**Carton-handling arm with a vacuum cup array gripper**

**Who and why**
- Small packing firms lift light cartons by hand all day. They buy through dealers, who install the machine in a day and service it on site.
- They need a six-axis collaborative arm with an area vacuum gripper, delivered as one machine.

**The work**
- Cartons up to 3.4 kg, picked from above and kept level. Smallest top: 220 × 120 mm.
- Tops have tape edges and gaps. A few leaking spots must not drop the carton.
- Two shifts a day. Most lifts lie within 600 mm of the base axis; full reach is occasional.

**Targets**
- Payload 5 kg including the gripper; reach 922 mm; axis speed 180°/s.
- At least 280° of travel on every axis.
- Repeatability ±0.1 mm; position known at switch-on, without a homing run.
- At most 30 kg with gripper and valves, so that two people can lift it.
- When the stop is pressed, the arm and the carton both stay up.
- IP54.

**Must fit**
- Bench: four M8 and two 8 mm pins on a 132 mm circle.
- Tool face to ISO 9409-1-50-4-M6, so that dealers can fit other tools.
- Our control box: 48 V, 30 A at most, 310 W in a usual cycle.
- Shop air at 0.6 MPa through 6 mm hose.

**Business**
- 200 a year.
- Build cost under $7,500, without the control box.
- We are a small machine builder with two fitters. Dedicated tooling for the whole product is limited to $25,000.

## Design

## What a level carton at full reach asks

The shoulder, J2, sets the arm's size. I allow 9.5 kg for the upper arm, 3.9 kg for the forearm, 1.8 kg for each wrist link and 5.7 kg for tool end, gripper and carton. Stretched out, that is 9.81 × (9.5 × 0.21 + 3.9 × 0.65 + 1.8 × 0.82 + 1.8 × 0.90 + 5.7 × 0.92) = 126 N m. With the links drawn in to 600 mm it is about 80 N m.

J4 sees at most 7.5 kg × 9.81 × 0.102 m = 7.5 N m from a level load.

The cups must carry 3.4 × 9.81 = 33 N at rest. I ask for twice that, 67 N, when the arm accelerates.

## The choices that fix the layout

| Choice | Taken | Rejected, and why |
|---|---|---|
| Joint sizes | Large for J1–J3, small for J4–J6 | One size: each large drive has 1.5 kg more bought parts. Three at about 0.85 m add 38 N m, so J2 needs 164 N m and has 150 |
| Reducer | Strain wave, 100:1 | Planetary: 5 arcmin of backlash is 1.3 mm at 922 mm |
| Suction | 14 cups with 13 mm throats | Four cups of equal area: one leak costs a quarter of the grip |
| Vacuum source | Ejector inside the gripper | Pump at the base: 0.44 l/s through 2 m of 4 mm bore loses at least 11 kPa |
| Housings | Sand castings | Billet: a large housing starts as a 6 kg block. Die casting: its tools exceed the tooling limit |

Two joint sizes also serve the cost aim: each inner piece is made 600 times a year instead of 200.

The links are 425 and 395 mm, and the wrist step is 102 mm. Together they put the wrist centre at 922 mm.

## Torque through the large and small joints

The large motor gives 2 N m. Through the gear that is 2 × 100 × 0.7 = 140 N m, against 126 N m to hold; the joint's peak is 150 N m. At 180°/s the motor turns at 3,000 rpm. The small motor gives 0.4 × 100 × 0.7 = 28 N m at peak, and the joint is rated at 24 N m.

The spring-applied brake acts on the rotor: 2 × 100 = 200 N m at J2, or 1.6 times the load.

A crossed roller bearing carries each output, 108 mm across in the large joints and 80 mm in the small. Twelve M5 or six M4 screws of class 12.9 clamp the output by friction, and a dowel sets its angle.

One magnetic ring on the rotor serves motor control. A second, with 18 bits over one turn, is keyed to the output's cable tube, so position is known at switch-on.

## Getting a drive into a closed T

Each housing is a T. The barrel holds a drive; the branch bolts to the neighbouring link. One large casting serves three joints. The wrist needs two kinds, because J6 has a longer barrel.

All drive screws go in from the back, so no seam between links has a screw to seal. This fixes the order inside:

- The output bearing and a spline carrier clamp on a bulkhead, 7 mm thick in the large joint.
- The flexspline and circular spline are meshed in sight and screwed down.
- The motor follows as a unit, its shaft turned by hand as the wave generator enters.

Every third screw into the bearing's outer ring also holds the motor. The others keep the joint together when the motor comes out.

A lip seal closes each turning seam, and an O-ring closes each cover.

## Arm tubes sized by their screws

The upper arm is a 100 × 3 mm tube. At 150 N m its plain section sees only 7 MPa (section modulus 21,500 mm³). The screws need the wall: an M4 countersink is 2.4 mm deep, and the bored ends are 2.8 mm thick.

Cast cuffs enter the tube by 30 mm, are bonded with retaining compound, and are held by eight screws each. The forearm has a waist where its tube is only 1.4 mm thick; the 114 mm sleeve stands behind it.

## Fourteen cups and one chamber

Rows of five, four and five at 35 mm pitch, 31 mm apart, cover about 171 × 93 mm, inside the smallest carton top. At −60 kPa the throats hold 14 × 133 mm² × 0.06 = 112 N. Nine cups still hold 72 N, just over the 67 N I ask for, if the five that miss are spread over the pattern; whether −60 kPa holds is to be tested.

A ball in each fitting closes the path of an uncovered cup. A 0.5 mm bleed bypasses its seat, so a cup that lands with its ball up still empties.

The body is an extrusion: no cutter reaches through its long chamber with 2 mm corners, and the same die forms the mounting slots and the rails for the ejector. Only 34 m a year are needed. Milled caps close the ends and carry the air ports. An adapter plate joins the slots, 60 mm apart, to the standard tool face.

## Materials and processes

| Pieces | Material | Process and what it asks |
|---|---|---|
| Base, housings, cuffs, elbow, sleeve | A356 | Sand cast; 3–6 mm main walls, 2 mm stock on machined faces |
| Arm tubes | 6061-T6 | Turned from tube, drilled in a jig |
| Carriers, motor housings, shields, encoder hubs, cable tubes, covers | 6061-T6 | Turned; holes and flats milled |
| Output hubs | 7075-T6 | Turned, hard anodised as a seal track |
| Rotor shafts | Stainless 303 | Turned, milled, bearing seats ground |
| Tool hub and flange, cup fittings | 6061-T6 | Turned; only the fittings anodised |
| Adapter plate, caps, ejector housing | 6061-T6 | Milled from flat bar |
| Gripper profile | 6063-T6 | Extruded, ends milled |
| Bellows cups | Silicone | Moulded round a core, stripped warm |
| Light ring | Acrylic | Turned |
| Base plate; gaskets; silencer | 5052-H32; NBR; foam | Cut by laser |
| Boards | FR4 | Etched and populated |

Reducers, motors, brakes, bearings, encoder rings, seals, nozzle cartridges and the valve block are bought.

## Power inside, air outside

Two power cores and a bus lead run through every hollow shaft, from board to board. The liner in a small joint has an 8.8 mm bore, so two 6 mm hoses can't follow. They run outside, tied to the links, with loops at the joints.

J2 and J3 lifting together at full speed need (126 + 52) × 3.14 / 0.7 = 800 W, or 17 A before winding losses.

The stop cuts a separate rail that alone feeds brakes and gate drivers. The ejector's valve is pulse-switched and keeps its state without power.

## Assembly and service

Housings, motors and the gripper are built on the bench. The arm then grows from the base: each joint is closed on its pilot and dowel, and then its drive goes in from the back. The tubes are bonded with a slow compound and screwed before it sets. The gripper goes on the tool flange on the bench, and this tool goes on J6. Hoses come last.

A dealer reaches board, encoders, brake and motor by taking off one cover. The bonded links stay whole. With its brake or motor out, a joint turns freely and a standing arm can fall. So the service manual has the arm lowered first, if it still moves, on to thick padding, as the controller keeps the gripper off the bench itself, and switched off. Two people then lash its links together with a strap from the box. One holds the arm, which can tip the machine once it is loose, while the other unbolts base and valve block. Together they lay the machine on its side on the padding, where nothing can drop. It stands up again only when the drive is back and its brake holds; the two pins return it to its place.

## Check against the brief

- **Payload and reach:** reach is met, 425 + 395 + 102 = 922 mm. Payload isn't shown yet. By estimated masses J2 holds 126 N m against 140 with a level load, but the gripper comes to about 1.6 kg, which with the 3.4 kg carton leaves nothing of the 5 kg. It must be weighed, and any excess milled out of the adapter plate.
- **Speed:** 180°/s is within the motors' rating, to be tested under load. At full stretch, 24 N m is left for about 12 kg m² with the rotor, so an upward move starts at only 2 rad/s².
- **Two shifts:** to be tested. By estimate the large gear has its full catalogue life at 87 N m. Lifts at 600 mm need about 80 to hold, and acceleration adds to that. All-day work at full stretch would shorten its life. The mean torque of the working cycle has to be worked out before release.
- **Travel:** the joints allow 320° or more. The hoses at the ends of travel are to be tested; the controller also bars poses where the gripper meets arm or bench.
- **Repeatability ±0.1 mm:** to be tested.
- **Switch-on position:** met by the output rings, which are absolute over 360°; no joint travels more than 350°.
- **Smallest carton:** met, 171 × 93 mm on 220 × 120 mm.
- **Leaks:** to be tested. Five scattered misses leave 72 N if −60 kPa holds against the flow through their bleeds. A whole outer row missing can tip the carton, and with four of its cups missing the rest lift level with only (4 + 2) × 8 = 48 N, not 67. The vacuum switch can't tell this from porous board, so each lift begins with a trial low over the stack, as brisk as the journey, and goes on only if the vacuum holds.
- **Mass:** met by estimate without the air reserve, and to be weighed with it. The budget is 23.8 kg and the pieces add up to about 26 kg, so I am over my budget but under 30 kg. The air reserve must fit in the 4 kg left.
- **Stop:** missed if shop air fails. The brakes hold 1.6 times the load at J2, and suction continues while shop air lasts. If that fails the carton can fall, so before release the valve block needs an air reserve, and a warning in time to set the carton down or, with the arm stopped, to take it off by hand. Still to be worked out are the time this takes, the air that the ejector uses and the lowest pressure at which it holds −60 kPa; they set the size of the reserve and the pressure of the warning. To be tested with a leaking carton.
- **IP54:** to be tested. The base plate has no gasket, and cuffs, sleeve and the six output hubs seat metal on metal. The plate is bedded in sealant, as only 0.5 mm is free below it. The seats get a bead of sealant in the 0.5 mm gap round each boss, and none on their clamped faces.
- **Power:** 17 A, or 20 A with losses, is under 30 A, and the controller caps the sum. The 310 W cycle is to be tested.
- **Bench, tool face and air:** met. The base has four 8.5 mm holes for M8, and a hole and a slot for the 8 mm pins, on a 132 mm circle. The flange has a 63 mm pilot and four M6 on 50 mm. The valve block is bought for 0.7 MPa, with a push-in connector for the shop's 6 mm hose.
- **Cost and tooling:** not costed. Shared joint pieces, sand castings and one extrusion die serve them. Quotes are still needed to compare with $7,500 and $25,000, the latter including patterns for seven castings and a cup mould.
- **Work beside people:** not shown. Contact forces must be measured against ISO/TS 15066, and the controller's speed limits set from them.
- **Installing and building:** not shown. The dealer's day and the two fitters' hours for 200 a year have to be timed on a first machine.

The model still lacks the air reserve and its warning.

design.py (build123d, millimetres) builds the pieces and their assembly, and ends with product, the parts list, where each made piece names the folder of its shop programs. Its other words: bodies: what moves as one, the first standing still; joins: how the copies of a body hold; joints: a tree, each at 0 in the pose drawn; couples: gears, screws, belts and cables; cables: drawn only; order: each copy with the way it comes from, and how far; show: about six seconds of the product at work; stands: false if it is held, hung or bolted down; mounted: what a wall, door or bench holds; yearly: how many are made in a year; spec: the ratings, loads, sizes and flows of such a product; drives: what moves each axis; tools: tool points with their payload; unit: two parts of one bought reducer or screw. Part 1 of 3:

FILE: design.py
"""Vacuum cup array gripper on a six-axis cobot of 5 kg payload and 922 mm reach."""

import math
from functools import cache

from build123d import *


# ---------------------------------------------------------------- axes
SHOULDER_HEIGHT = 152  # mounting face to J2
UPPER_ARM = 425  # J2 to J3
FOREARM = 395  # J3 to J4
FLANGE_OFFSET = 100  # J5 to the tool flange
UPPER_ARM_RISE = 75  # degrees above level
FOREARM_FALL = 34  # degrees below level
GRIPPER_TURN = 18  # the gripper's length against the plane of the arm
POSE = {"J1": 0, "J2": -UPPER_ARM_RISE, "J3": UPPER_ARM_RISE + FOREARM_FALL, "J4": -90 - FOREARM_FALL, "J5": -90, "J6": -65}
LIMITS = {"J1": (-175, 175), "J2": (-265, 85), "J3": (-160, 160), "J4": (-265, 85), "J5": (-175, 175), "J6": (-175, 175)}
RATIO = 100
JOINT_SPEED = 180

# ---------------------------------------------------------------- threads and fits
PITCH = {2.5: 0.45, 3: 0.5, 4: 0.7, 5: 0.8, 6: 1.0}
CLEARANCE = {2.5: 2.9, 3: 3.4, 4: 4.5, 5: 5.5, 6: 6.6}
HEAD = {2.5: 4.5, 3: 5.5, 4: 7, 5: 8.5, 6: 10}  # ISO 4762
COUNTERBORE = {3: 6, 4: 8, 5: 10, 6: 11}
KEY = {2.5: 2, 3: 2.5, 4: 3, 5: 4, 6: 5}
SUNK_HEAD = 2.24  # ISO 10642, times the thread
G18, G18_PITCH = 9.73, 0.907  # ISO 228 G1/8
SLIP = 0.04  # off the diameter of a pilot
LOOSE = 0.15  # on a pilot that goes over a milled boss
CENTRING = 0.01  # off the diameter of the pilots that centre the reducer
PRESS = 0.01  # on the diameter of a bearing seat
DRIVEN = 0.03  # on the diameter of a turned press fit
FLOAT = 0.03  # on the bore in which a bearing is bonded or slides
DOWEL_PLAY = 0.04  # on the hole that slips over a dowel
GLUE = 0.06  # off the diameter of a bonded seat
FLAT_PLAY = 0.12  # off the flats of a rotor shaft: its round lands centre each hub, and retaining compound fills this gap
LEAD = 0.5  # lead-in chamfer
EDGE = 0.3  # break on the cut edges that a hand meets

# ---------------------------------------------------------------- joints
SEAM = 0.5  # gap between two links
COVER_SEAM, COVER_RIM, COVER_CROWN, COVER_SPIGOT, COVER_WALL = 0.5, 2.5, 6, 5, 3.5
COVER_CORD, COVER_RING_DEPTH, COVER_SEAT = 1.5, 2.5, 9
RELIEF = 0.5  # of the output hub under the outer bearing ring
MARK_WIDTH, MARK_LENGTH = 1, 3  # zero mark at each seam
MARK_AZIMUTH = {"J1": 90, "J2": 270, "J3": 0, "J4": 270, "J5": 180}  # of its mate across the seam
PRY_WIDTH, PRY_DEPTH, PRY_AZIMUTH = 6, 1, 45  # notch for a blade under the cover's rim
STOCK = 2  # on the machined faces of castings
DOWEL_D, DOWEL_LENGTH, DOWEL_DEPTH = 4, 10, 6
CUP_WALL, DIAPHRAGM = 0.6, 0.5  # of the flexspline
BOARD = 1.6
POST_COUNT, POST_THREAD, POST_FLATS, POST_STUD, COVER_POST = 4, 3, 5, 6, 8
SHIELD_FLANGE, SHIELD_STUD = 4, 8  # under the board posts
WAVE_GAP, WAVE_T, WAVE_PRESS = 0.8, 0.4, 0.6  # wave washer behind the rear rotor bearing
V_RING_HEIGHT, V_RING_WIDTH = 3, 4.5  # as fitted
OUTPUT_RING_D, OUTPUT_RING_T, OUTPUT_TRACK, OUTPUT_RING_GAP = 34, 1.4, 13.5, 1.4  # radius midway between its master and nonius tracks, and its gap to the board
MOTOR_RING_D, MOTOR_RING_BORE, MOTOR_RING_T, MOTOR_TRACK, MOTOR_RING_GAP = 46, 40, 2.5, 21.6, 1.7
ENCODER_WEB, ENCODER_LIP, ENCODER_KEY, ENCODER_KEY_DEPTH = 2, 0.6, 2, 1.5
PLUG_HEIGHT = 5
PLUGS = {  # length, width and rating
    "Harness plug": (15, 10, "2 poles, 5 mm pitch, 30 A"), "Wrist plug": (13, 7, "2 poles, 3 mm pitch, 13 A"), "Bus plug": (9, 6, "3 poles, 1.5 mm pitch, 3 A"),
    "Motor plug": (15, 12, "3 poles of 20 A and 2 for signals"), "Wrist motor plug": (15, 11, "3 poles of 5 A and 2 for signals"), "Brake plug": (9, 6.5, "2 poles, 2 mm pitch, 2 A"),
    "Button plug": (7, 5, "2 poles, 1.25 mm pitch, 1 A"), "Socket plug": (7, 7.5, "8 poles in two rows, 1.25 mm pitch, 1.5 A"),
}
BOARD_HOLE_D = 15  # passes the harness
PLUG_AZIMUTH = {"side": 0, "motor": 90, "brake": 270}
BUS_D, BRAKE_LEAD_D, PAIR_D = 2.6, 2, 1.4
LEAD_BEND = 3.3  # radius, times the lead's diameter


class Size:
    """One size of joint. z runs from the seam at the output into the housing; the housing's branch points along +x."""

    def __init__(self, **sizes):
        self.__dict__.update(sizes)
        self.z_seal = self.z_bearing - RELIEF
        self.z_tube = self.z_bearing + 1
        self.z_bulkhead = self.z_bearing + self.bearing_w
        self.z_screws = self.z_bulkhead - self.out_sink
        self.z_can = self.z_bulkhead + self.bulkhead
        self.z_carrier = self.z_can + self.carrier_flange
        self.z_mount = self.z_carrier + self.can_flange
        self.z_hub = self.z_bulkhead - self.hub_sink
        self.z_cup = self.z_hub + self.cup_boss[2]
        self.z_spline = self.z_hub + self.cup_reach
        self.z_wall = self.z_spline + self.spline_w
        self.z_generator = self.z_wall - 1 - self.generator_w
        self.z_ball = self.z_wall + 2
        self.z_motor = self.z_ball + self.ball[2]
        self.z_stack = self.z_motor + 1 + self.end_turns
        self.z_collar = self.z_stack + self.stack + 1
        self.z_shield = self.z_collar + self.end_turns
        self.z_can_end = self.z_shield + self.shield_pilot
        self.z_brake = self.z_shield + self.ball[2] + 2
        self.z_encoder = self.z_brake + self.brake_h + 0.5
        self.z_tube_ball = self.z_encoder + ENCODER_WEB + 0.3
        self.z_post = self.z_can_end + SHIELD_FLANGE
        self.z_board = self.z_post + self.post
        self.z_rings = self.z_board - OUTPUT_RING_GAP
        self.z_motor_ring = self.z_board - MOTOR_RING_GAP - MOTOR_RING_T
        self.z_tube_end = self.z_rings - ENCODER_LIP
        self.z_cover = self.z_board + BOARD + COVER_POST
        self.z_plug = self.z_board + BOARD + PLUG_HEIGHT / 2
        self.length = self.front + self.rear
        self.room_d = self.d - 2 * self.wall
        self.mouth_d = self.room_d + 1
        self.board_d = self.room_d - 3
        self.riser = (self.can_d + self.room_d) / 4  # radius at which the leads run beside the motor
        self.bend = {"side": self.harness_bend, "motor": LEAD_BEND * self.motor_lead, "brake": LEAD_BEND * BRAKE_LEAD_D}


SMALL = Size(  # J4, J5, J6
    name="Small", d=92, wall=3.5, front=51, branch=51, rear=52, side_blend=22, crotch_blend=4,
    boss_d=50, boss_h=2.5, flange=5, cable_hole=14, land_d=72, seal_d=82, seat_d=52, z_bearing=5, hub_sink=1.5,  # output face and hub
    bearing_d=80, bearing_bore=30, bearing_w=12, race_d=56, bulkhead=6, carrier_flange=3,  # crossed roller bearing
    out_pcd=40, out_count=6, out_screw=(4, 16), out_sink=5.5, out_dowel=12, mount_pcd=72, mount_count=9, bearing_screw=(4, 16), mount_screw=(4, 20),
    gear=17, spline_d=60, spline_w=6.5, spline_pilot=(48, 2), spline_pcd=54, spline_count=12, spline_screw=(3, 14), generator_w=7,
    cup_d=44, cup_reach=20, cup_boss=(27.2, 15, 3), cup_pcd=21, cup_count=10, cup_screw=(3, 10),  # boss: diameter, bore and thickness
    can_d=64, can_flange=4, stator_d=50, turns_d=46, air_d=28, stack=11, end_turns=4, shield_pilot=2,  # motor
    ball=(17, 26, 5), ball_code=6803, waves=3, shaft_d=20, shaft_bore=13, shaft_flats=15, tube=(12, 10), tube_ball=(15, 21, 4), tube_ball_code=6702,
    brake_d=48, brake_h=9, brake_pcd=41, disc_d=33, square=(19, 24), post=20, post_pcd=57,
    power_plug="Wrist plug", motor_plug="Wrist motor plug", core_d=1.9, motor_lead=3.2, harness_bend=10, centre_mouth=10, plug_y=(3.3, -3.7), lanes=(2.2, 0.2, -2.2),
    rated=24, peak=28, grade="", motor="0.4 N m 120 W", brake="0.5 N m",
    grams=dict(outer=215, inner=145, spline=75, cup=28, wave=45, stator=125, magnets=25, brake=85, disc=4),
)
LARGE = Size(  # J1, J2, J3
    name="Large", d=120, wall=4, front=66, branch=66, rear=75, side_blend=28, crotch_blend=5,
    boss_d=68, boss_h=3, flange=6, cable_hole=18, land_d=98, seal_d=110, seat_d=72, z_bearing=6, hub_sink=2,
    bearing_d=108, bearing_bore=45, bearing_w=15, race_d=78, bulkhead=7, carrier_flange=4,
    out_pcd=57, out_count=12, out_screw=(5, 20), out_sink=6.5, out_dowel=14, mount_pcd=100, mount_count=12, bearing_screw=(5, 20), mount_screw=(5, 25),
    gear=25, spline_d=85, spline_w=10, spline_pilot=(67, 3), spline_pcd=75, spline_count=16, spline_screw=(4, 18), generator_w=9,
    cup_d=64, cup_reach=24, cup_boss=(40, 20, 4), cup_pcd=30, cup_count=8, cup_screw=(6, 14),
    can_d=90, can_flange=5, stator_d=76, turns_d=70, air_d=52, stack=28, end_turns=5, shield_pilot=3,
    ball=(25, 37, 7), ball_code=6805, waves=4, shaft_d=29, shaft_bore=18, shaft_flats=22, tube=(17, 14), tube_ball=(20, 27, 4), tube_ball_code=6704,
    brake_d=72, brake_h=13, brake_pcd=64, disc_d=54, square=(28, 35), post=25, post_pcd=83,
    power_plug="Harness plug", motor_plug="Motor plug", core_d=2.8, motor_lead=4, harness_bend=11, centre_mouth=14.5, plug_y=(4, -4.5), lanes=(2.9, 0, -2.8),
    rated=140, peak=150, grade=", high-torque type", motor="2 N m 630 W", brake="2 N m",  # 2 N m x 100 x 70%; the gear bears 140 N m on average and 204 at peak
    grams=dict(outer=475, inner=320, spline=180, cup=65, wave=135, stator=490, magnets=280, brake=300, disc=12),
)
WRIST_2_FRONT = 63  # seam of J6 to the axis of J5

# ---------------------------------------------------------------- base and arm tubes
BASE_D, BASE_FOOT, BASE_WALL, BASE_ROOF_T, BASE_PCD, BASE_BOLT = 149, 12, 6, 10, 132, 8.5
BASE_HEIGHT = SHOULDER_HEIGHT - LARGE.front
BASE_PLATE_D, BASE_PLATE_T, BASE_PLATE_PCD, BASE_RECESS, BASE_MOUTH_D = 116, 3, 106, 3.5, 98
BASE_SOCKET_Z, BASE_SOCKET_THREAD, BASE_SOCKET_SEAT = 46, 20, 58.5
UPPER_TUBE_D, UPPER_TUBE_WALL, UPPER_TUBE_SCREWS = 100, 3, 8
CUFF_LENGTH, CUFF_WEB, CUFF_SCREW, SLEEVE_SCREW = 60, 8, (5, 16), (4, 16)
FORE_TUBE_D, FORE_WAIST_D, FORE_WAIST_AT, FORE_SWELL, FORE_SCREW_AT = 90, 87, 78, 12, 104
FORE_STOCK_BORE, ELBOW_TUBE_SCREWS, NECK_LENGTH, NECK_WEB, NECK_WALL = 84, 8, 114, 8, 3
SPIGOT, SPIGOT_SCREW_AT, SPIGOT_WALL, SPIGOT_PLAY, TUBE_SCREW = 30, 18, 4.5, 0.08, (4, 8)
HEAD_UNDER = 0.2  # of the tube screws, under the skin
TUBE_SINK_D = SUNK_HEAD * TUBE_SCREW[0] + 2 * HEAD_UNDER
SPOT_FACE_HOLE = 24
ELBOW_WALL, ELBOW_RUN = 4, 4
UPPER_TUBE_LENGTH = UPPER_ARM - 2 * (LARGE.branch + CUFF_LENGTH)
FORE_TUBE_LENGTH = FOREARM - SMALL.branch - LARGE.branch - ELBOW_RUN

# ---------------------------------------------------------------- tool end; z from the flange face
ISO_D, ISO_PCD, ISO_RECESS, ISO_RECESS_DEPTH, ISO_DOWEL = 63, 50, 31.5, 6, 6  # ISO 9409-1-50-4-M6
ISO_HEIGHT, ISO_THREAD_DEPTH, ISO_THREAD_RUNOUT, ISO_DOWEL_DEPTH = 10, 10, 2, 8
TOOL_HEIGHT = FLANGE_OFFSET - WRIST_2_FRONT
TOOL_LOW_D = 83
LIGHT_Z, LIGHT_HEIGHT, LIGHT_D, LIGHT_BORE = 24, 3.5, 91, 82
LIGHT_COUNT, LIGHT_WINDOW, LIGHT_WINDOW_Z = 8, 6, 24.5
TOOL_PILOT, TOOL_FLOOR, TOOL_ROOM_D, TOOL_RECESS_D = 1.5, 14, 52, 66
TOOL_SCREW_PCD, TOOL_SCREW_Z = 73, 13.5
TOOL_DOWEL_D, TOOL_DOWEL_LENGTH, TOOL_DOWEL_DEPTH, TOOL_DOWEL_AZIMUTH = 3, 8, 4.5, 135
TOOL_BOARD_D, TOOL_BOARD_Z, TOOL_BOARD_PCD = 65, 23, 58
TOOL_WINDOW, TOOL_WINDOW_AT, TOOL_PLUG_MOUTH = (7, 8), 21.5, 16  # the leads of buttons and socket come up through the board
BUTTON_Z, BUTTON_D, BUTTON_THREAD, BUTTON_SEAT = 18, 11, 8, 40
BUTTON_AZIMUTHS, TOOL_SOCKET_AZIMUTH, TOOL_MARK_AZIMUTH = (225, 315), 45, 225
TOOL_PORTS = [*[(azimuth, "Button plug") for azimuth in BUTTON_AZIMUTHS], (TOOL_SOCKET_AZIMUTH, "Socket plug")]

# ---------------------------------------------------------------- gripper; z from the underside of the profile
BODY_LENGTH, BODY_WIDTH, BODY_HEIGHT, BODY_CORNER = 170, 100, 32, 4
FLOOR, ROOF, CHAMBER_WIDTH, SLOT_WALL = 7, 3.5, 77, 2.5
LEDGE_Y, LEDGE_PLAY = 13, 0.2  # the two rails that carry the ejector
SIDE_SLOT_Z, SIDE_SLOT_OPEN, SIDE_SLOT_DEPTH = 13, 8, 7.5
TOP_SLOT_Y, TOP_SLOT_OPEN, TOP_SLOT_DEPTH = 30, 6.2, 6
SLOT_LIP, SLOT_INSIDE = 2, 11
CAP_T, CAP_NOTCH_D, CAP_NOTCH_DEPTH, CAP_SLOT_DEPTH = 11, 8.5, 4, 6.5
CAP_SCREW_Y, CAP_SCREW_LOW, CAP_SCREW_HIGH, CAP_SCREW_PORT, CAP_THREAD_DEPTH = 45.5, 4, 25, 3.3, 11
GASKET_T, GASKET_SEAT, GASKET_WIDTH, GASKET_LOW, GASKET_HIGH = 1, 0.8, 83, 4, 31  # 50 Shore A, squeezed 20%
GASKET_WINDOW = (44, 20)  # the ejector stands through it
CUP_PITCH, ROW_PITCH, CUP_ROWS = 35, 31, (5, 4, 5)
CUP_D, CUP_HEIGHT, CUP_THROAT, CUP_NECK = 31, 27, 13, 14
CUP_FOLD, CUP_FOLD_PITCH, CUP_LIP_RISE = 8, 8.5, 3.5
FITTING_FLATS, FITTING_HEX = 14, 4
WASHER_BORE, WASHER_D, WASHER_T = 10.2, 13.5, 1  # DIN 7603 A 10 x 13.5
FITTING_THREAD, STEM_D, STEM_LENGTH, BARB_D, BARB_LENGTH = 8, 8, 5, 10, 2.5
VALVE_BORE, VALVE_ORIFICE, VALVE_BALL, VALVE_DEPTH, SCREEN_D, SCREEN_T = 5, 2.5, 4, 17, 6, 1  # the ball lifts at 5.5 l/min
BLEED_D, BLEED_AT = 0.5, 2  # past the seat: a cup that lands with its ball up still empties
EJECTOR_WIDTH, EJECTOR_HEIGHT, EJECTOR_Z = 32, 18, (GASKET_LOW + GASKET_HIGH) / 2
EJECTOR_LENGTH = BODY_LENGTH + 2 * GASKET_SEAT - 0.1  # from the floor of one cap to just short of the other's
EAR_WIDTH, EAR_LENGTH, EAR_FILLET, EAR_SCREW_Y, EAR_SCREW, EAR_THREAD_DEPTH = 42, 14, 4, 18, (3, 12), 8  # screwed to the supply cap
EAR_SEAT_D, EAR_SEAT_DEPTH, EAR_WASHER = 7.5, 4, (7, 3.2, 0.5)
PORT_CORD, PORT_RING, PORT_GROOVE = 2, 14.5, (3, 1.5)  # O-rings at the ejector's ends: width over the cord's middle; width and depth of the groove
NOZZLE_Y, NOZZLE_D, NOZZLE_LENGTH, NOZZLE_WINDOWS, INLET_DEPTH, DUCT_D = 6.5, 11, 68, (16, 42), 4, 9
SUCTION_WIDTH, SUCTION_DEPTH = 8, 6
SILENCER_LENGTH, SILENCER_HEIGHT, SILENCER_T, SILENCER_BORE, VENT_D = 22.5, 9.5, 6, 5, 7
SIDE_PORT_Y, SIDE_PORT_Z, AIR_THREAD, AIR_DRILL = 31, EJECTOR_Z, 5, 4.2
PLATE_LENGTH, PLATE_WIDTH, PLATE_T = 128, 96, 14
PLATE_RECESS, PLATE_SCREW_X, PLATE_SCREW_SEAT, FLANGE_SCREW_SEAT = 4, 54, 8.5, 6.4
PLATE_DOWELS, PLATE_DOWEL_OUT = [(-40, 40.5), (40, 40.5)], 4  # both on one side: the gripper goes on one way round
HOSE_D, AIR_CONNECTOR_HEIGHT = 6, 14
TIE_WIDTH, TIE_T = 3, 1.2

CUP_PLACES = [((i - (count - 1) / 2) * CUP_PITCH, (row - 1) * ROW_PITCH) for row, count in enumerate(CUP_ROWS) for i in range(count)]
CAP_SCREWS = [(side * CAP_SCREW_Y, z) for side in (-1, 1) for z in (CAP_SCREW_LOW, CAP_SCREW_HIGH)]
PLATE_SCREWS = [(x * PLATE_SCREW_X, y * TOP_SLOT_Y) for x in (-1, 1) for y in (-1, 1)]
EAR_SCREWS = [(side * EAR_SCREW_Y, EJECTOR_Z) for side in (-1, 1)]
AIR_PORTS = [(NOZZLE_Y, EJECTOR_Z), (SIDE_PORT_Y, SIDE_PORT_Z)]  # supply, blow-off
UP = (Align.CENTER, Align.CENTER, Align.MIN)
DOWN = (Align.CENTER, Align.CENTER, Align.MAX)


# ================================================================ sketching
def polar(radius, angle):
    return radius * math.cos(math.radians(angle)), radius * math.sin(math.radians(angle))


def circle_of(pcd, count, start=0):
    return [polar(pcd / 2, start + 360 * i / count) for i in range(count)]


def contour(corners):
    """A closed outline through corners (u, v) or (u, v, break): a chamfer, or a radius if negative. Gives (u, v, signed radius of the arc that ends there)."""
    path = []
    for before, here, after in zip(corners[-1:] + corners[:-1], corners, corners[1:] + corners[:1]):
        size, at = here[2] if len(here) > 2 else 0, Vector(*here[:2])
        if not size:
            path.append((at.X, at.Y, 0))
            continue
        a, b = (Vector(*before[:2]) - at).normalized(), (Vector(*after[:2]) - at).normalized()
        run = size if size > 0 else -size / math.tan(math.acos(a.dot(b)) / 2)
        start, end = at + a * run, at + b * run
        path += [(start.X, start.Y, 0), (end.X, end.Y, 0 if size > 0 else math.copysign(size, a.cross(b).Z))]
    return path


def outline(corners, plane=Plane.XY):
    path = contour(corners)
    with BuildSketch(plane) as sketch:
        with BuildLine():
            for (u0, v0, _), (u1, v1, radius) in zip(path[-1:] + path[:-1], path):
                if radius:
                    RadiusArc((u0, v0), (u1, v1), radius)
                elif math.dist((u0, v0), (u1, v1)) > 1e-6:
                    Line((u0, v0), (u1, v1))
        make_face()
    return sketch.sketch


def radii(corners):
    return [(d / 2, *rest) for d, *rest in corners]


def half_section(corners):
    """Half the section of a round piece, from corners (diameter, z, break)."""
    return outline(radii(corners), Plane.XZ)


def ring_section(outer, bore, z0, z1, edge=0):
    return half_section([(bore, z0, edge), (outer, z0, edge), (outer, z1, edge), (bore, z1, edge)])


def mirrored(half):
    return half + [(-u, *rest) for u, *rest in reversed(half)]


def radial(radius, azimuth, z):
    """A plane on a round face; its normal points outward."""
    return Plane(origin=(*polar(radius, azimuth), z), x_dir=(0, 0, 1), z_dir=(*polar(1, azimuth), 0))


@cache
def drilling(d, depth):
    """A blind hole with the drill's point, from z = 0 down."""
    with BuildPart() as hole:
        revolve(half_section([(0, 0), (d, 0), (d, -depth), (0, -depth - d / 2 / math.tan(math.radians(70)))]), Axis.Z)
    return hole.part


@cache
def tapped_hole(d, depth, runout=3):
    """The room of a blind thread, from z = 0 down: the drill goes runout pitches further."""
    with BuildPart() as hole:
        add(drilling(round(d - PITCH[d], 1), depth + runout * PITCH[d]))
        Cylinder(d / 2, depth, align=DOWN)
    return hole.part


# ================================================================ housings
def branch_plane(j, front):
    return Plane(origin=(j.branch, 0, front), x_dir=(0, 0, 1), z_dir=(1, 0, 0))


def output_holes(j):
    return circle_of(j.out_pcd, j.out_count, 180 / j.out_count)


def dowel_place(j):
    return j.out_pcd / 2, 0


def mount_holes(j):
    return circle_of(j.mount_pcd, j.mount_count, 180 / j.mount_count)


def motor_holes(j):
    """Every third screw into the outer ring holds the motor; the others hold the joint together without it."""
    return mount_holes(j)[1::3]


def bearing_holes(j):
    return [spot for k, spot in enumerate(mount_holes(j)) if k % 3 != 1]


def post_holes(j):
    return circle_of(j.post_pcd, POST_COUNT, 45)


def output_boss(j):
    """The pilot on a link, for the output hub or a tube's end."""
    return [(j.boss_d, 0), (j.boss_d, j.boss_h, LEAD), (j.cable_hole, j.boss_h)]


@cache
def output_drillings(j, depth):
    with BuildPart() as holes:
        with Locations(*[(x, y, j.boss_h) for x, y in output_holes(j)]):
            Cylinder(j.out_screw[0] / 2, depth, align=DOWN)
        with Locations((*dowel_place(j), j.boss_h)):
            Cylinder(DOWEL_D / 2, depth, align=DOWN)
    return holes.part


@cache
def zero_mark(j, joint):
    with BuildPart() as mark:
        with Locations(polar(j.d / 2, MARK_AZIMUTH[joint])):
            Cylinder(MARK_WIDTH / 2, MARK_LENGTH, align=DOWN)
    return mark.part


@cache
def rim_break(d):
    """What a chamfer takes off the rim of a round face at z = 0 that looks up."""
    with BuildPart() as ring:
        revolve(half_section([(d - 4 * EDGE, EDGE), (d + 2 * EDGE, EDGE), (d + 2 * EDGE, -2 * EDGE)]), Axis.Z)
    return ring.part


@cache
def tee_skin(j, front):
    """Barrel and branch of one diameter, with a blend that is wide at the sides and tight in the crotch."""
    r, wide, tight = j.d / 2, j.side_blend, j.crotch_blend
    with BuildPart() as barrel:
        with Locations((0, 0, SEAM - front)):
            Cylinder(r, front + j.rear - SEAM, align=UP, rotation=(0, 0, 180))
        extrude(outline([(0, -wide), (r, -r - tight), (r + 5, -r - tight), (r + 5, r + tight), (r, r + tight), (0, wide)], Plane.XZ), j.d, both=True, mode=Mode.SUBTRACT)
    with BuildPart() as branch:
        Cylinder(r, j.branch, align=UP, rotation=(0, 90, 0))
        extrude(outline([(wide, 0), (r + tight, r), (r + tight, r + 5), (-5, r + 5), (-5, -r - 5), (r + tight, -r - 5), (r + tight, -r)], Plane.XZ), j.d, both=True, mode=Mode.SUBTRACT)
    faces = [*barrel.faces().filter_by(GeomType.CYLINDER), *barrel.faces().filter_by(Axis.Z), *branch.faces().filter_by(GeomType.CYLINDER), *branch.faces().filter_by(Axis.X)]
    weights = [[u * v for v in (1, math.sqrt(0.5), 1)] for u in (1, math.sqrt(0.5), 1)]
    for side in (-1, 1):
        rims = []
        for way in (-1, 1):
            net = [[(h + blend, side * y, way * h), (h, side * y, way * h), (h, side * y, way * (h + blend))] for y, h, blend in ((r, 0, wide), (r, r, tight), (0, r, tight))]
            faces.append(Face.make_bezier_surface(net, weights))
            rims.append(Edge.make_tangent_arc(net[0][0], (-1, 0, 0), net[0][2]))
        faces.append(Face(Wire([*rims, Edge.make_line((0, side * r, -wide), (0, side * r, wide))])))
    return Solid(Shell(faces)).translate((0, 0, front))


@cache
def housing_room(j, front):
    """The cored room behind the bulkhead."""
    floor, roof = j.z_can + STOCK, front + j.rear - COVER_SEAT - 1
    with BuildPart() as room:
        with BuildSketch(Plane.YZ):
            with Locations((0, front)):
                Circle(j.room_d / 2 - 0.5)
            with Locations((0, (floor + 2 + roof) / 2)):
                Rectangle(j.d, roof - floor - 2, mode=Mode.INTERSECT)
            fillet(vertices().filter_by(lambda v: abs(abs(v.Y - front) - 1) > 2), 6)
        extrude(amount=j.branch - j.flange)
        fillet(faces().sort_by(Axis.X)[-1].edges(), 3)
        revolve(half_section([(0, floor), (j.bearing_d + 2, floor), (j.room_d, floor + 1.5), (j.room_d, roof + 2), (j.room_d - 3, roof + 3.5), (0, roof + 3.5)]), Axis.Z)
    return room.part


def housing_bores(j, front):
    end = front + j.rear
    return [(0, SEAM), (j.seal_d + 2 * LEAD, SEAM), (j.seal_d, SEAM + LEAD), (j.seal_d, j.z_seal), (j.bearing_d, j.z_seal), (j.bearing_d, j.z_bulkhead), (j.can_d, j.z_bulkhead), (j.can_d, j.z_can),
            (j.bearing_d + 1, j.z_can), (j.bearing_d + 1, j.z_can + STOCK + 1), (j.can_d, j.z_can + STOCK + 1), (j.can_d, end - COVER_SEAT), (j.mouth_d, end - COVER_SEAT), (j.mouth_d, end - LEAD), (j.mouth_d + 2 * LEAD, end), (0, end)]


@cache
def housing(j, front, branch_joint):
    with BuildPart() as part:
        add(tee_skin(j, front))
        add(housing_room(j, front), mode=Mode.SUBTRACT)
        revolve(half_section(housing_bores(j, front)), Axis.Z, mode=Mode.SUBTRACT)
        with Locations(Location((0, 0, SEAM), (180, 0, 0)), Pos(0, 0, front + j.rear), branch_plane(j, front)):
            add(rim_break(j.d), mode=Mode.SUBTRACT)
        with Locations(*[(x, y, j.z_bulkhead) for x, y in mount_holes(j)]):
            Cylinder(CLEARANCE[j.mount_screw[0]] / 2, j.bulkhead, align=UP, mode=Mode.SUBTRACT)
        with Locations(branch_plane(j, front)):
            add(output_face(j))
            Cylinder(j.cable_hole / 2, 2 * j.flange, mode=Mode.SUBTRACT)
            add(output_drillings(j, j.boss_h + j.flange), mode=Mode.SUBTRACT)
            add(zero_mark(j, branch_joint), mode=Mode.SUBTRACT)
        with Locations((-j.d / 2, 0, SEAM)):
            Cylinder(MARK_WIDTH / 2, MARK_LENGTH, align=UP, mode=Mode.SUBTRACT)
        with Locations(Rot(0, 0, PRY_AZIMUTH) * Pos(j.d / 2, 0, front + j.rear)):
            Box(4 * j.wall, PRY_WIDTH, PRY_DEPTH, align=DOWN, mode=Mode.SUBTRACT)
    return part.part


@cache
def output_face(j):
    with BuildPart() as boss:
        revolve(half_section([(j.cable_hole, 0), *output_boss(j)]), Axis.Z)
    return boss.part


def make_arm_housing():
    return housing(LARGE, LARGE.front, "J2")


def make_wrist_housing():
    return housing(SMALL, SMALL.front, "J4")


def make_end_housing():
    return housing(SMALL, WRIST_2_FRONT, "J5")


def cover_corners(j):
    z, fit = j.length, j.mouth_d - 0.2
    groove, ring = fit - 2 * COVER_CORD * 0.72, z - COVER_RING_DEPTH
    return [(0, j.z_cover), (fit - 2 * COVER_WALL, j.z_cover, -1), (fit - 2 * COVER_WALL, z - COVER_SPIGOT), (fit, z - COVER_SPIGOT, LEAD), (fit, ring - 1), (groove, ring - 1), (groove, ring + 1), (fit, ring + 1),
            (fit, z + COVER_SEAM), (j.d, z + COVER_SEAM, EDGE), (j.d, z + COVER_RIM, -1.5), (j.d - 16, z + COVER_CROWN, -6), (0, z + COVER_CROWN)]


def make_cover(j):
    with BuildPart() as part:
        revolve(half_section(cover_corners(j)), Axis.Z)
        with Locations(*[(x, y, j.length + COVER_CROWN) for x, y in post_holes(j)]):
            CounterSinkHole(CLEARANCE[POST_THREAD] / 2, SUNK_HEAD * POST_THREAD / 2, COVER_CROWN, 90)
    return part.part


def cover_ring_bore(j):
    return j.mouth_d - 2.5


# ================================================================ joint drives: made pieces
LEAD_NOTCH_WIDTH, LEAD_NOTCH_DEPTH, CAN_THREAD_DEPTH, CAN_WALL, CARRIER_PILOT = 6, 8, 7, 3, 3


def spline_holes(j):
    return circle_of(j.spline_pcd, j.spline_count)


def spline_thread_depth(j):
    return j.spline_screw[1] - j.spline_w + 1.5


def carrier_corners(j):
    nose, bore, neck = j.z_can - CARRIER_PILOT, j.spline_pilot[0] + CENTRING, j.spline_d - 0.4
    return [(bore, nose, LEAD), (j.can_d - CENTRING, nose, LEAD), (j.can_d - CENTRING, j.z_can), (j.bearing_d, j.z_can, LEAD), (j.bearing_d, j.z_carrier, 0.3), (neck, j.z_carrier), (neck, j.z_spline, 0.3), (bore, j.z_spline, 0.3)]


def make_spline_carrier(j):
    """Holds the circular spline on the bulkhead, so that the gear is meshed before the motor goes in."""
    with BuildPart() as part:
        revolve(half_section(carrier_corners(j)), Axis.Z)
        with Locations(*[(x, y, j.z_can) for x, y in mount_holes(j)]):
            Cylinder(CLEARANCE[j.mount_screw[0]] / 2, j.carrier_flange, align=UP, mode=Mode.SUBTRACT)
        with Locations(*[(x, y, j.z_spline) for x, y in spline_holes(j)]):
            add(tapped_hole(j.spline_screw[0], spline_thread_depth(j)), mode=Mode.SUBTRACT)
    return part.part


def can_waist(j):
    return j.stator_d + 2 * CAN_WALL, j.z_motor, j.z_can_end - CAN_THREAD_DEPTH - 4


def head_room(j):
    """The ring in the motor's front wall that clears the screws of the circular spline: diameters and floor."""
    return j.spline_d - 0.2, j.ball[1] + 8, j.z_wall + j.spline_screw[0] + 0.5


def motor_housing_corners(j):
    waist, start, end = can_waist(j)
    skirt = j.spline_d + CENTRING
    return [(skirt, j.z_carrier, LEAD), (j.bearing_d, j.z_carrier, LEAD), (j.bearing_d, j.z_mount, LEAD), (j.can_d, j.z_mount), (j.can_d, start), (waist, start), (waist, end), (j.can_d, end), (j.can_d, j.z_can_end, LEAD),
            (j.stator_d, j.z_can_end, LEAD), (j.stator_d, j.z_stack), (j.turns_d + 1, j.z_stack), (j.turns_d + 1, j.z_motor), (j.ball[1] + FLOAT, j.z_motor, LEAD), (j.ball[1] + FLOAT, j.z_ball),
            (j.ball[1] - 3, j.z_ball), (j.ball[1] - 3, j.z_wall + 0.2), (skirt, j.z_wall + 0.2)]


def head_slots(j):
    """The motor's flange fits over the heads of the bearing screws, which clock it."""
    with BuildSketch() as slots:
        for x, y in bearing_holes(j):
            with Locations(Rot(0, 0, math.degrees(math.atan2(y, x))) * Pos(j.mount_pcd / 2 + 5, 0)):
                SlotCenterToCenter(10, HEAD[j.bearing_screw[0]] + 0.5)
    return slots.sketch


def make_motor_housing(j):
    outer, inner, floor = head_room(j)
    with BuildPart() as part:
        revolve(half_section(motor_housing_corners(j)), Axis.Z)
        revolve(ring_section(outer, inner, j.z_wall, floor), Axis.Z, mode=Mode.SUBTRACT)
        extrude(Plane.XY.offset(j.z_carrier) * head_slots(j), j.can_flange, mode=Mode.SUBTRACT)
        with Locations(*[(x, y, j.z_carrier) for x, y in motor_holes(j)]):
            Cylinder(CLEARANCE[j.mount_screw[0]] / 2, j.can_flange, align=UP, mode=Mode.SUBTRACT)
        with Locations(*[(x, y, j.z_can_end) for x, y in post_holes(j)]):
            add(tapped_hole(POST_THREAD, CAN_THREAD_DEPTH), mode=Mode.SUBTRACT)
        with Locations(Rot(0, 0, PLUG_AZIMUTH["motor"]) * Pos(j.can_d / 2, 0, j.z_can_end)):
            Box(j.can_d - j.turns_d, LEAD_NOTCH_WIDTH, LEAD_NOTCH_DEPTH, align=DOWN, mode=Mode.SUBTRACT)
    return part.part


def shield_corners(j):
    floor = j.z_shield + j.ball[2] + WAVE_GAP
    return [(j.ball[1] + FLOAT, j.z_shield, LEAD), (j.stator_d - SLIP, j.z_shield, LEAD), (j.stator_d - SLIP, j.z_can_end), (j.can_d, j.z_can_end, 0.3), (j.can_d, j.z_post, LEAD), (j.brake_d + 1, j.z_post),
            (j.brake_d + 1, j.z_brake, 0.3), (j.ball[1] - 4, j.z_brake, 0.3), (j.ball[1] - 4, floor), (j.ball[1] + FLOAT, floor)]


BRAKE_SCREW, BRAKE_SCREW_GRIP = (3, 10), 4


def brake_holes(j):
    return circle_of(j.brake_pcd, 3, 90)


def make_end_shield(j):
    with BuildPart() as part:
        revolve(half_section(shield_corners(j)), Axis.Z)
        with Locations(*[(x, y, j.z_post) for x, y in post_holes(j)]):
            Hole(CLEARANCE[POST_THREAD] / 2)
        with Locations(*[(x, y, j.z_brake) for x, y in brake_holes(j)]):
            Hole(BRAKE_SCREW[0] / 2)
    return part.part


SEAT_RELIEF, SEAT_RELIEF_DEPTH, GENERATOR_FACE, COLLAR_HEIGHT, COLLAR_WIDTH = 1, 0.2, 1, 1, 1.5


def shaft_ends(j):
    """The two ends with flats: under the wave generator, and under the hubs of brake and encoder."""
    return [(j.z_generator + GENERATOR_FACE + 0.3, j.z_wall - 1), (j.z_brake + 2, j.z_encoder + ENCODER_WEB - 0.2)]


def shaft_corners(j, grinding_stock=0):
    (z0, _), (_, z1) = shaft_ends(j)
    end_d, seat_d, root_d = j.ball[0] - 1 - SLIP, j.ball[0] + PRESS + 2 * grinding_stock, j.ball[0] - 2 * SEAT_RELIEF_DEPTH
    front, rear, body_d, collar_d = j.z_motor - SEAT_RELIEF, j.z_shield + SEAT_RELIEF, j.shaft_d - GLUE, j.shaft_d + 2 * COLLAR_HEIGHT
    collar = [(body_d, j.z_collar), (collar_d, j.z_collar), (collar_d, j.z_collar + COLLAR_WIDTH), (body_d, j.z_collar + COLLAR_WIDTH)]  # the stop of the magnets
    return [(j.shaft_bore, z0, 0.3), (end_d, z0, 0.3), (end_d, j.z_wall), (seat_d, j.z_wall + 1.5), (seat_d, front), (root_d, front), (root_d, j.z_motor), (body_d, j.z_motor, 0.3), *collar,
            (body_d, j.z_shield, 0.3), (root_d, j.z_shield), (root_d, rear), (seat_d, rear), (seat_d, j.z_brake - 1.5), (end_d, j.z_brake), (end_d, z1, 0.3), (j.shaft_bore, z1, 0.3)]


def make_rotor_shaft(j):
    with BuildPart() as part:
        revolve(half_section(shaft_corners(j)), Axis.Z)
        for z0, z1 in shaft_ends(j):
            with Locations(*[(side * (j.shaft_flats - FLAT_PLAY + 4) / 2, 0, z0) for side in (-1, 1)]):
                Box(4, j.shaft_d, z1 - z0, align=UP, mode=Mode.SUBTRACT)
    return part.part


def shaft_end_sketch(j, z):
    with BuildSketch(Plane.XY.offset(z)) as sketch:
        Circle((j.ball[0] - 1) / 2)
        Rectangle(j.shaft_flats, j.shaft_d, mode=Mode.INTERSECT)
    return sketch.sketch


def cup_holes(j):
    return circle_of(j.cup_pcd, j.cup_count)


def cup_thread_depth(j):
    return j.cup_screw[1] - j.cup_boss[2] + 1.5 * PITCH[j.cup_screw[0]]


def hub_corners(j):
    """Its flange lies between the link and the inner ring, and is the track of the seam seal; its end takes the boss of the flexspline alone."""
    body, spigot, top = j.bearing_bore + PRESS, j.cup_boss[1] - CENTRING, j.z_cup - 0.5
    return [(j.tube[1], j.boss_h, 0.3), (j.boss_d + LOOSE, j.boss_h), (j.boss_d + LOOSE, SEAM, 0.3), (j.land_d, SEAM, 0.3), (j.land_d, j.z_seal, LEAD), (j.seat_d, j.z_seal), (j.seat_d, j.z_bearing),
            (body, j.z_bearing), (body, j.z_hub, LEAD), (spigot, j.z_hub), (spigot, top, 0.3), (j.tube[0], top, 0.3), (j.tube[0], j.z_tube), (j.tube[1], j.z_tube)]


def make_output_hub(j):
    with BuildPart() as part:
        revolve(half_section(hub_corners(j)), Axis.Z)
        with Locations(*[(x, y, j.boss_h) for x, y in output_holes(j)]):
            Cylinder(CLEARANCE[j.out_screw[0]] / 2, j.z_bearing - j.boss_h, align=UP, mode=Mode.SUBTRACT)
        with Locations((*dowel_place(j), j.boss_h)):
            Cylinder((DOWEL_D + DOWEL_PLAY) / 2, j.z_bearing - j.boss_h, align=UP, mode=Mode.SUBTRACT)
        with Locations(*[(x, y, j.z_hub) for x, y in cup_holes(j)]):
            add(tapped_hole(j.cup_screw[0], cup_thread_depth(j), 2), mode=Mode.SUBTRACT)
    return part.part


def tube_corners(j):
    (d, bore), step = j.tube, j.z_cup + 1
    return [(bore, j.z_tube), (d + DRIVEN, j.z_tube, 0.3), (d + DRIVEN, step), (d - SLIP, step + 1), (d - SLIP, j.z_tube_end, 0.3), (bore, j.z_tube_end)]


def make_cable_tube(j):
    with BuildPart() as part:
        revolve(half_section(tube_corners(j)), Axis.Z)
        with Locations((j.tube[0] / 2, 0, j.z_tube_end)):  # takes the key of the output encoder
            Box(j.tube[0] / 2, ENCODER_KEY, ENCODER_KEY_DEPTH, align=DOWN, mode=Mode.SUBTRACT)
    return part.part


def liner_d(j):
    return j.tube[1] - 0.2


def make_cable_liner(j):
    """Keeps the harness off the metal, from the encoder down through the link's flange."""
    with BuildPart() as part:
        revolve(ring_section(liner_d(j), liner_d(j) - 1, -j.flange, j.z_rings), Axis.Z)
    return part.part


def encoder_hub_corners(j, bore=0):
    """On the rotor's flats; it carries the motor's encoder ring, and the bearing of the cable tube."""
    top, web, seat, pilot = j.z_motor_ring + 0.8, j.z_encoder + ENCODER_WEB, j.tube_ball[1] + FLOAT, MOTOR_RING_BORE - GLUE
    return [(bore, j.z_encoder), (MOTOR_RING_D, j.z_encoder, 0.3), (MOTOR_RING_D, j.z_motor_ring), (pilot, j.z_motor_ring), (pilot, top, 0.2), (seat, top, 0.3), (seat, j.z_tube_ball), (seat - 2, j.z_tube_ball), (seat - 2, web), (bore, web)]


def make_encoder_hub(j):
    with BuildPart() as part:
        revolve(half_section(encoder_hub_corners(j)), Axis.Z)
        extrude(shaft_end_sketch(j, j.z_encoder), ENCODER_WEB, mode=Mode.SUBTRACT)
    return part.part


def plug_mouth(j, key):
    return j.riser - j.bend[key]


def board_notch(j, key):
    """Width and inner radius of the notch by which a lead comes round the board's edge."""
    return (2 * (j.plug_y[0] + j.core_d + 0.9) if key == "side" else 6), plug_mouth(j, key) + 2


def make_drive_board(j):
    with BuildPart() as part:
        with BuildSketch():
            Circle(j.board_d / 2)
            Circle(BOARD_HOLE_D / 2, mode=Mode.SUBTRACT)
            with Locations(*post_holes(j)):
                Circle(1.6, mode=Mode.SUBTRACT)
            for key, azimuth in PLUG_AZIMUTH.items():
                width, inner = board_notch(j, key)
                with Locations(Rot(0, 0, azimuth) * Pos(inner + 15, 0)):
                    RectangleRounded(30, width, 2, mode=Mode.SUBTRACT)
        extrude(amount=BOARD)
    return part.part


# ================================================================ joint drives: bought pieces
def race(j, gap):
    middle, d = j.z_bearing + j.bearing_w / 2, j.race_d + gap
    return [(d, j.z_bearing), (d, middle - 2), (d + 4, middle), (d, middle + 2), (d, j.z_bulkhead)]


def make_roller_outer(j):
    with BuildPart() as part:
        revolve(half_section([(j.bearing_d - SLIP / 2, j.z_bulkhead, LEAD), (j.bearing_d - SLIP / 2, j.z_bearing, LEAD), *race(j, 0.1)]), Axis.Z)
        with Locations(*[(x, y, j.z_bulkhead) for x, y in mount_holes(j)]):
            Hole(j.mount_screw[0] / 2)
    return part.part


def make_roller_inner(j):
    d = j.out_screw[0]
    with BuildPart() as part:
        revolve(half_section([(j.bearing_bore, j.z_bulkhead, LEAD), (j.bearing_bore, j.z_bearing, LEAD), *race(j, 0)]), Axis.Z)
        with Locations(*[(x, y, j.z_bulkhead) for x, y in output_holes(j)]):
            CounterBoreHole(CLEARANCE[d] / 2, (HEAD[d] + 1) / 2, j.out_sink)
        with Locations((*dowel_place(j), j.z_bulkhead)):
            Hole((DOWEL_D + DOWEL_PLAY) / 2)
    return part.part


def make_flexspline(j):
    """Clamped at its boss alone; the diaphragm between boss and wall stands free on both sides."""
    (boss, bore, _), outer, floor = j.cup_boss, j.cup_d - 0.4, j.z_cup - DIAPHRAGM
    inner = outer - 2 * CUP_WALL
    with BuildPart() as part:
        revolve(half_section([(bore, j.z_hub, 0.3), (boss, j.z_hub), (boss, floor, -0.8), (outer, floor, -1.2), (outer, j.z_wall - 1), (inner, j.z_wall - 1), (inner, j.z_cup, -0.7), (bore, j.z_cup)]), Axis.Z)
        with Locations(*[(x, y, j.z_cup) for x, y in cup_holes(j)]):
            Hole(CLEARANCE[j.cup_screw[0]] / 2)
    return part.part


def make_circular_spline(j):
    pilot, nose = j.spline_pilot[0], j.z_spline - j.spline_pilot[1]
    with BuildPart() as part:
        revolve(half_section([(j.cup_d, nose, LEAD), (pilot, nose, 0.3), (pilot, j.z_spline), (j.spline_d, j.z_spline, 0.3), (j.spline_d, j.z_wall, LEAD), (j.cup_d, j.z_wall, LEAD)]), Axis.Z)
        with Locations(*[(x, y, j.z_wall) for x, y in spline_holes(j)]):
            Hole(CLEARANCE[j.spline_screw[0]] / 2)
    return part.part


def make_wave_generator(j):
    d, z = j.cup_d - 1.7, j.z_generator
    with BuildPart() as part:
        revolve(half_section([(j.shaft_bore, z), (d, z, LEAD), (d, j.z_wall - 1, LEAD), (j.shaft_bore, j.z_wall - 1)]), Axis.Z)
        revolve(ring_section(d - 3, d - 9, z, z + 1), Axis.Z, mode=Mode.SUBTRACT)
        extrude(shaft_end_sketch(j, z + GENERATOR_FACE), j.generator_w, mode=Mode.SUBTRACT)
    return part.part


def make_stator(j):
    z0, z1 = j.z_stack, j.z_stack + j.stack
    with BuildPart() as part:
        revolve(ring_section(j.turns_d, j.air_d + 2, z0 - j.end_turns, z1 + j.end_turns, -1.5), Axis.Z)
        revolve(ring_section(j.stator_d - GLUE, j.air_d, z0, z1, 0.3), Axis.Z)
    return part.part


def make_magnet_ring(j):
    with BuildPart() as part:
        revolve(ring_section(j.air_d - 0.8, j.shaft_d, j.z_stack - 1, j.z_collar, 0.3), Axis.Z)
    return part.part


@cache
def make_ball_ring(sizes, outer):
    bore, d, width = sizes
    split = bore + 0.32 * (d - bore)
    with BuildPart() as part:
        revolve(ring_section(d, split + 0.5, 0, width, 0.3) if outer else ring_section(split, bore, 0, width, 0.3), Axis.Z)
        with Locations((0, 0, width / 2)):
            Torus(split / 2, 0.7 + 0.05 * outer, mode=Mode.SUBTRACT if outer else Mode.ADD)
    return part.part


def make_wave_washer(j):
    """It bears on the outer ring alone, and is higher than its gap."""
    radius, rise = j.ball[1] / 2 - 1.1, (WAVE_GAP + WAVE_PRESS - WAVE_T) / 2
    with BuildPart() as part:
        for wave in range(j.waves):
            for phase in range(0, 361, 45):
                angle = (360 * wave + phase) / j.waves
                with BuildSketch(Plane(origin=(*polar(radius, angle), WAVE_T / 2 + rise - polar(rise, phase)[0]), x_dir=(*polar(1, angle), 0), z_dir=(*polar(1, angle - 90), 0))):
                    Rectangle(1.6, WAVE_T)
            loft()
    return part.part


def make_v_ring(j):
    """Keeps the reducer's grease out of the rotor's bore; its lip runs on the face of the wave generator."""
    bore, d, z0, z1 = j.tube[0] - 0.5, j.tube[0] + 2 * V_RING_HEIGHT, j.z_generator - V_RING_WIDTH, j.z_generator
    with BuildPart() as part:
        revolve(half_section([(bore, z0), (d - 2, z0), (d, z0 + 2.2), (bore + 2.2, z0 + 2.2), (d, z1 - 0.5), (d - 0.8, z1 + 0.3), (bore, z0 + 3)]), Axis.Z)
    return part.part


def disc_span(j):
    return j.z_brake + j.brake_h - 3, j.z_brake + j.brake_h - 1.2


def square_sketch(j, z, play=0):
    with BuildSketch(Plane.XY.offset(z)) as sketch:
        Circle(j.square[1] / 2 + play)
        Rectangle(j.square[0] + play, j.square[0] + play, mode=Mode.INTERSECT)
    return sketch.sketch


def make_brake_body(j):
    z0, z1 = disc_span(j)
    with BuildPart() as part:
        revolve(ring_section(j.brake_d, j.square[1] + 1.5, j.z_brake, j.z_brake + j.brake_h, 0.3), Axis.Z)
        revolve(ring_section(j.disc_d + 1, j.ball[0], z0 - 0.1, z1 + 0.1), Axis.Z, mode=Mode.SUBTRACT)
        with Locations(*[(x, y, j.z_brake + j.brake_h) for x, y in brake_holes(j)]):
            CounterBoreHole(CLEARANCE[BRAKE_SCREW[0]] / 2, 3, j.brake_h - BRAKE_SCREW_GRIP)
    return part.part


def make_brake_disc(j):
    z0, z1 = disc_span(j)
    with BuildPart() as part:
        with Locations((0, 0, z0)):
            Cylinder(j.disc_d / 2, z1 - z0, align=UP)
        extrude(square_sketch(j, z0, SLIP), z1 - z0, mode=Mode.SUBTRACT)
    return part.part

def make_brake_hub(j):
    """The steel square on which the disc slides; its end is the stop of the encoder hub."""
    z0 = shaft_ends(j)[1][0]
    with BuildPart() as part:
        extrude(square_sketch(j, z0), j.z_encoder - z0)
        chamfer(faces().sort_by(Axis.Z)[-1].edges(), 0.3)
        extrude(shaft_end_sketch(j, z0), j.z_encoder - z0, mode=Mode.SUBTRACT)
    return part.part


def make_motor_encoder(j):
    with BuildPart() as part:
        revolve(ring_section(MOTOR_RING_D, MOTOR_RING_BORE, j.z_motor_ring, j.z_motor_ring + MOTOR_RING_T, 0.2), Axis.Z)
    return part.part


def make_output_encoder(j):
    """Its sleeve runs in the bearing at the rotor's end; lip and key set it on the cable tube, so that it keeps its zero."""
    (d, bore), sleeve, under = j.tube, j.tube_ball[0] - CENTRING, j.z_rings - OUTPUT_RING_T
    with BuildPart() as part:
        revolve(half_section([(d, j.z_tube_ball, 0.3), (sleeve, j.z_tube_ball, 0.3), (sleeve, under), (OUTPUT_RING_D, under), (OUTPUT_RING_D, j.z_rings, 0.2), (bore, j.z_rings), (bore, j.z_tube_end), (d, j.z_tube_end)]), Axis.Z)
        with Locations((bore / 2, 0, j.z_tube_end)):
            Box((d - bore) / 2 + 0.2, ENCODER_KEY - CENTRING, ENCODER_KEY_DEPTH - 0.3, align=(Align.MIN, Align.CENTER, Align.MAX))
    return part.part


def make_seam_seal(j):
    z0, z1, back = SEAM, j.z_seal, j.seal_d - 2.4
    with BuildPart() as part:
        revolve(half_section([(j.land_d + 1.5, z0), (j.seal_d + 0.2, z0, 0.3), (j.seal_d + 0.2, z1, 0.3), (back, z1), (back, z0 + 1.2), (j.land_d + 2.5, z0 + 1.2), (j.land_d + 1.5, z1 - 1), (j.land_d - 0.6, z1 - 1.5)]), Axis.Z)
    return part.part


@cache
def make_plug(name):
    """A keyed socket with its latched plug, which grips the lead; that leaves along +x from the origin."""
    length, width, _ = PLUGS[name]
    with BuildPart() as part:
        with Locations((-length, 0, 0)):
            Box(2 * length / 3, width, PLUG_HEIGHT, align=(Align.MIN, Align.CENTER, Align.CENTER))
            Box(length, width - 1.5, PLUG_HEIGHT - 1.5, align=(Align.MIN, Align.CENTER, Align.CENTER))
        with Locations((-length / 3, 0, PLUG_HEIGHT / 2)):
            Box(length / 2, 2, 1.6)
    return part.part


def board_plugs(j):
    """The six plugs of a drive board and their places: power and bus by the centre, power and bus by the side, motor, brake."""
    harness = [(name, Pos(x, y, j.z_plug)) for x in (-j.centre_mouth, plug_mouth(j, "side")) for name, y in zip((j.power_plug, "Bus plug"), j.plug_y)]
    return harness + [(name, Rot(0, 0, PLUG_AZIMUTH[key]) * Pos(plug_mouth(j, key), 0, j.z_plug)) for name, key in ((j.motor_plug, "motor"), ("Brake plug", "brake"))]


@cache
def make_post(height, stud):
    with BuildPart() as part:
        with BuildSketch():
            RegularPolygon(POST_FLATS / 2, 6, major_radius=False)
        extrude(amount=height)
        Cylinder(POST_THREAD / 2, stud, align=DOWN)
        with Locations((0, 0, height)):
            Hole(POST_THREAD / 2, POST_STUD)
    return part.part


# ================================================================ standard parts
@cache
def make_cap_screw(d, length):
    with BuildPart() as part:
        revolve(half_section([(0, -length), (d, -length, 0.12 * d), (d, 0), (HEAD[d], 0), (HEAD[d], d, 0.1 * d), (0, d)]), Axis.Z)
        with BuildSketch(Plane.XY.offset(d)):
            RegularPolygon(KEY[d] / 2, 6, major_radius=False)
        extrude(amount=-0.55 * d, mode=Mode.SUBTRACT)
    return part.part


@cache
def make_sunk_screw(d, length):
    with BuildPart() as part:
        revolve(half_section([(0, -length), (d, -length, 0.1 * d), (d, -(SUNK_HEAD - 1) * d / 2), (SUNK_HEAD * d, 0), (0, 0)]), Axis.Z)
        with BuildSketch():
            RegularPolygon((KEY[d] - 0.5) / 2, 6, major_radius=False)
        extrude(amount=-0.44 * d, mode=Mode.SUBTRACT)
    return part.part


@cache
def make_dowel(d, length):
    with BuildPart() as part:
        Cylinder(d / 2, length, align=UP)
        chamfer(edges().filter_by(GeomType.CIRCLE), 0.1 * d)
    return part.part


def make_o_ring(bore, cord):
    with BuildPart() as part:
        Torus((bore + cord) / 2, cord / 2)
    return part.part


# ================================================================ base
BASE_BOLT_SEAT_D, BASE_BOLT_SEAT_Z, BASE_SOCKET_SEAT_D, BASE_THREAD_DEPTH = 16, 11, 28, 7  # seats for M8 on washers ISO 7092
BASE_PIN, BASE_PIN_DEPTH, BASE_PIN_SLOT = 8, 7, 10  # a reamed hole and a slot for two pins ISO 2338 in the bench
BASE_PINS = circle_of(BASE_PCD, 2, 90)
BASE_BOLTS, BASE_PLATE_SCREWS = circle_of(BASE_PCD, 4, 45), circle_of(BASE_PLATE_PCD, 4)
BASE_ROOF, BASE_ROOM_D = BASE_HEIGHT - BASE_ROOF_T, LARGE.d - 2 * BASE_WALL
BASE_OUTSIDE = [(BASE_D, 0, LEAD), (BASE_D - 0.5, BASE_FOOT, -2), (LARGE.d + 3, BASE_FOOT + 1, -6), (LARGE.d, BASE_HEIGHT, EDGE)]
BASE_INSIDE = [(BASE_ROOM_D - 2, BASE_ROOF, -5), (BASE_ROOM_D, 2 * BASE_FOOT, -6), (BASE_MOUTH_D, BASE_FOOT + 2, -3), (BASE_MOUTH_D, BASE_RECESS)]
BASE = [*BASE_OUTSIDE, *[(d, BASE_HEIGHT + z, *edge) for d, z, *edge in output_boss(LARGE)], (LARGE.cable_hole, BASE_ROOF), *BASE_INSIDE, (BASE_PLATE_D + 1, BASE_RECESS), (BASE_PLATE_D + 1, 0, LEAD)]


def make_base():
    with BuildPart() as part:
        revolve(half_section(BASE), Axis.Z)
        with Locations((0, 0, BASE_HEIGHT)):
            add(output_drillings(LARGE, LARGE.boss_h + BASE_ROOF_T), mode=Mode.SUBTRACT)
            add(zero_mark(LARGE, "J1"), mode=Mode.SUBTRACT)
        with BuildSketch():
            with Locations(BASE_PINS[0]):
                Circle((BASE_PIN + 2 * PRESS) / 2)
            with Locations(BASE_PINS[1]):
                SlotOverall(BASE_PIN_SLOT, BASE_PIN + 2 * PRESS, rotation=90)
        extrude(amount=BASE_PIN_DEPTH, mode=Mode.SUBTRACT)
        with Locations(*BASE_BOLTS):
            Cylinder(BASE_BOLT / 2, BASE_FOOT, align=UP, mode=Mode.SUBTRACT)
        with Locations(*[(x, y, BASE_BOLT_SEAT_Z) for x, y in BASE_BOLTS]):
            Cylinder(BASE_BOLT_SEAT_D / 2, BASE_HEIGHT, align=UP, mode=Mode.SUBTRACT)
        with Locations(*[Location((x, y, BASE_RECESS), (180, 0, 0)) for x, y in BASE_PLATE_SCREWS]):
            add(tapped_hole(3, BASE_THREAD_DEPTH), mode=Mode.SUBTRACT)
        with Locations(radial(BASE_SOCKET_SEAT, 0, BASE_SOCKET_Z)):
            Cylinder(BASE_SOCKET_SEAT_D / 2, 10, align=UP, mode=Mode.SUBTRACT)
            Cylinder(BASE_SOCKET_THREAD / 2, 10, align=DOWN, mode=Mode.SUBTRACT)
    return part.part


def make_base_plate():
    with BuildPart() as part:
        Cylinder(BASE_PLATE_D / 2, BASE_PLATE_T, align=UP)
        with Locations(*[(x, y, BASE_PLATE_T) for x, y in BASE_PLATE_SCREWS]):
            CounterSinkHole(CLEARANCE[3] / 2, SUNK_HEAD * 3 / 2, BASE_PLATE_T, 90)
    return part.part


def make_base_socket():
    with BuildPart() as part:
        revolve(half_section([(0, -14), (17, -14), (17, -6), (BASE_SOCKET_THREAD, -6), (BASE_SOCKET_THREAD, 0), (26, 0), (26, 4, LEAD), (23, 4), (23, 20, LEAD), (19, 20), (19, 8), (0, 8)]), Axis.Z)
        with Locations(*[(x, y, 8) for x, y in [(0, 0), *circle_of(11, 6)]]):
            Cylinder(1, 8, align=UP)
    return part.part


# ================================================================ arm tubes and their ends
UPPER_STOCK_BORE = UPPER_TUBE_D - 2 * UPPER_TUBE_WALL
UPPER_TUBE_BORE, FORE_TUBE_BORE = UPPER_STOCK_BORE + 0.4, FORE_STOCK_BORE + 0.4


def tube_bore(seat_d, stock_d, length, first, second):
    """The bored seats at both ends of a tube, and the drawn bore between them."""
    return [(seat_d, length, LEAD), (seat_d, length - second - 1), (stock_d, length - second - 2), (stock_d, first + 2), (seat_d, first + 1), (seat_d, 0, LEAD)]


def screw_planes(tube_d, count, z, start=0):
    """Where the heads of the radial screws lie, a little under the tube's skin."""
    return [radial(tube_d / 2 - HEAD_UNDER, start + 360 * i / count, z) for i in range(count)]
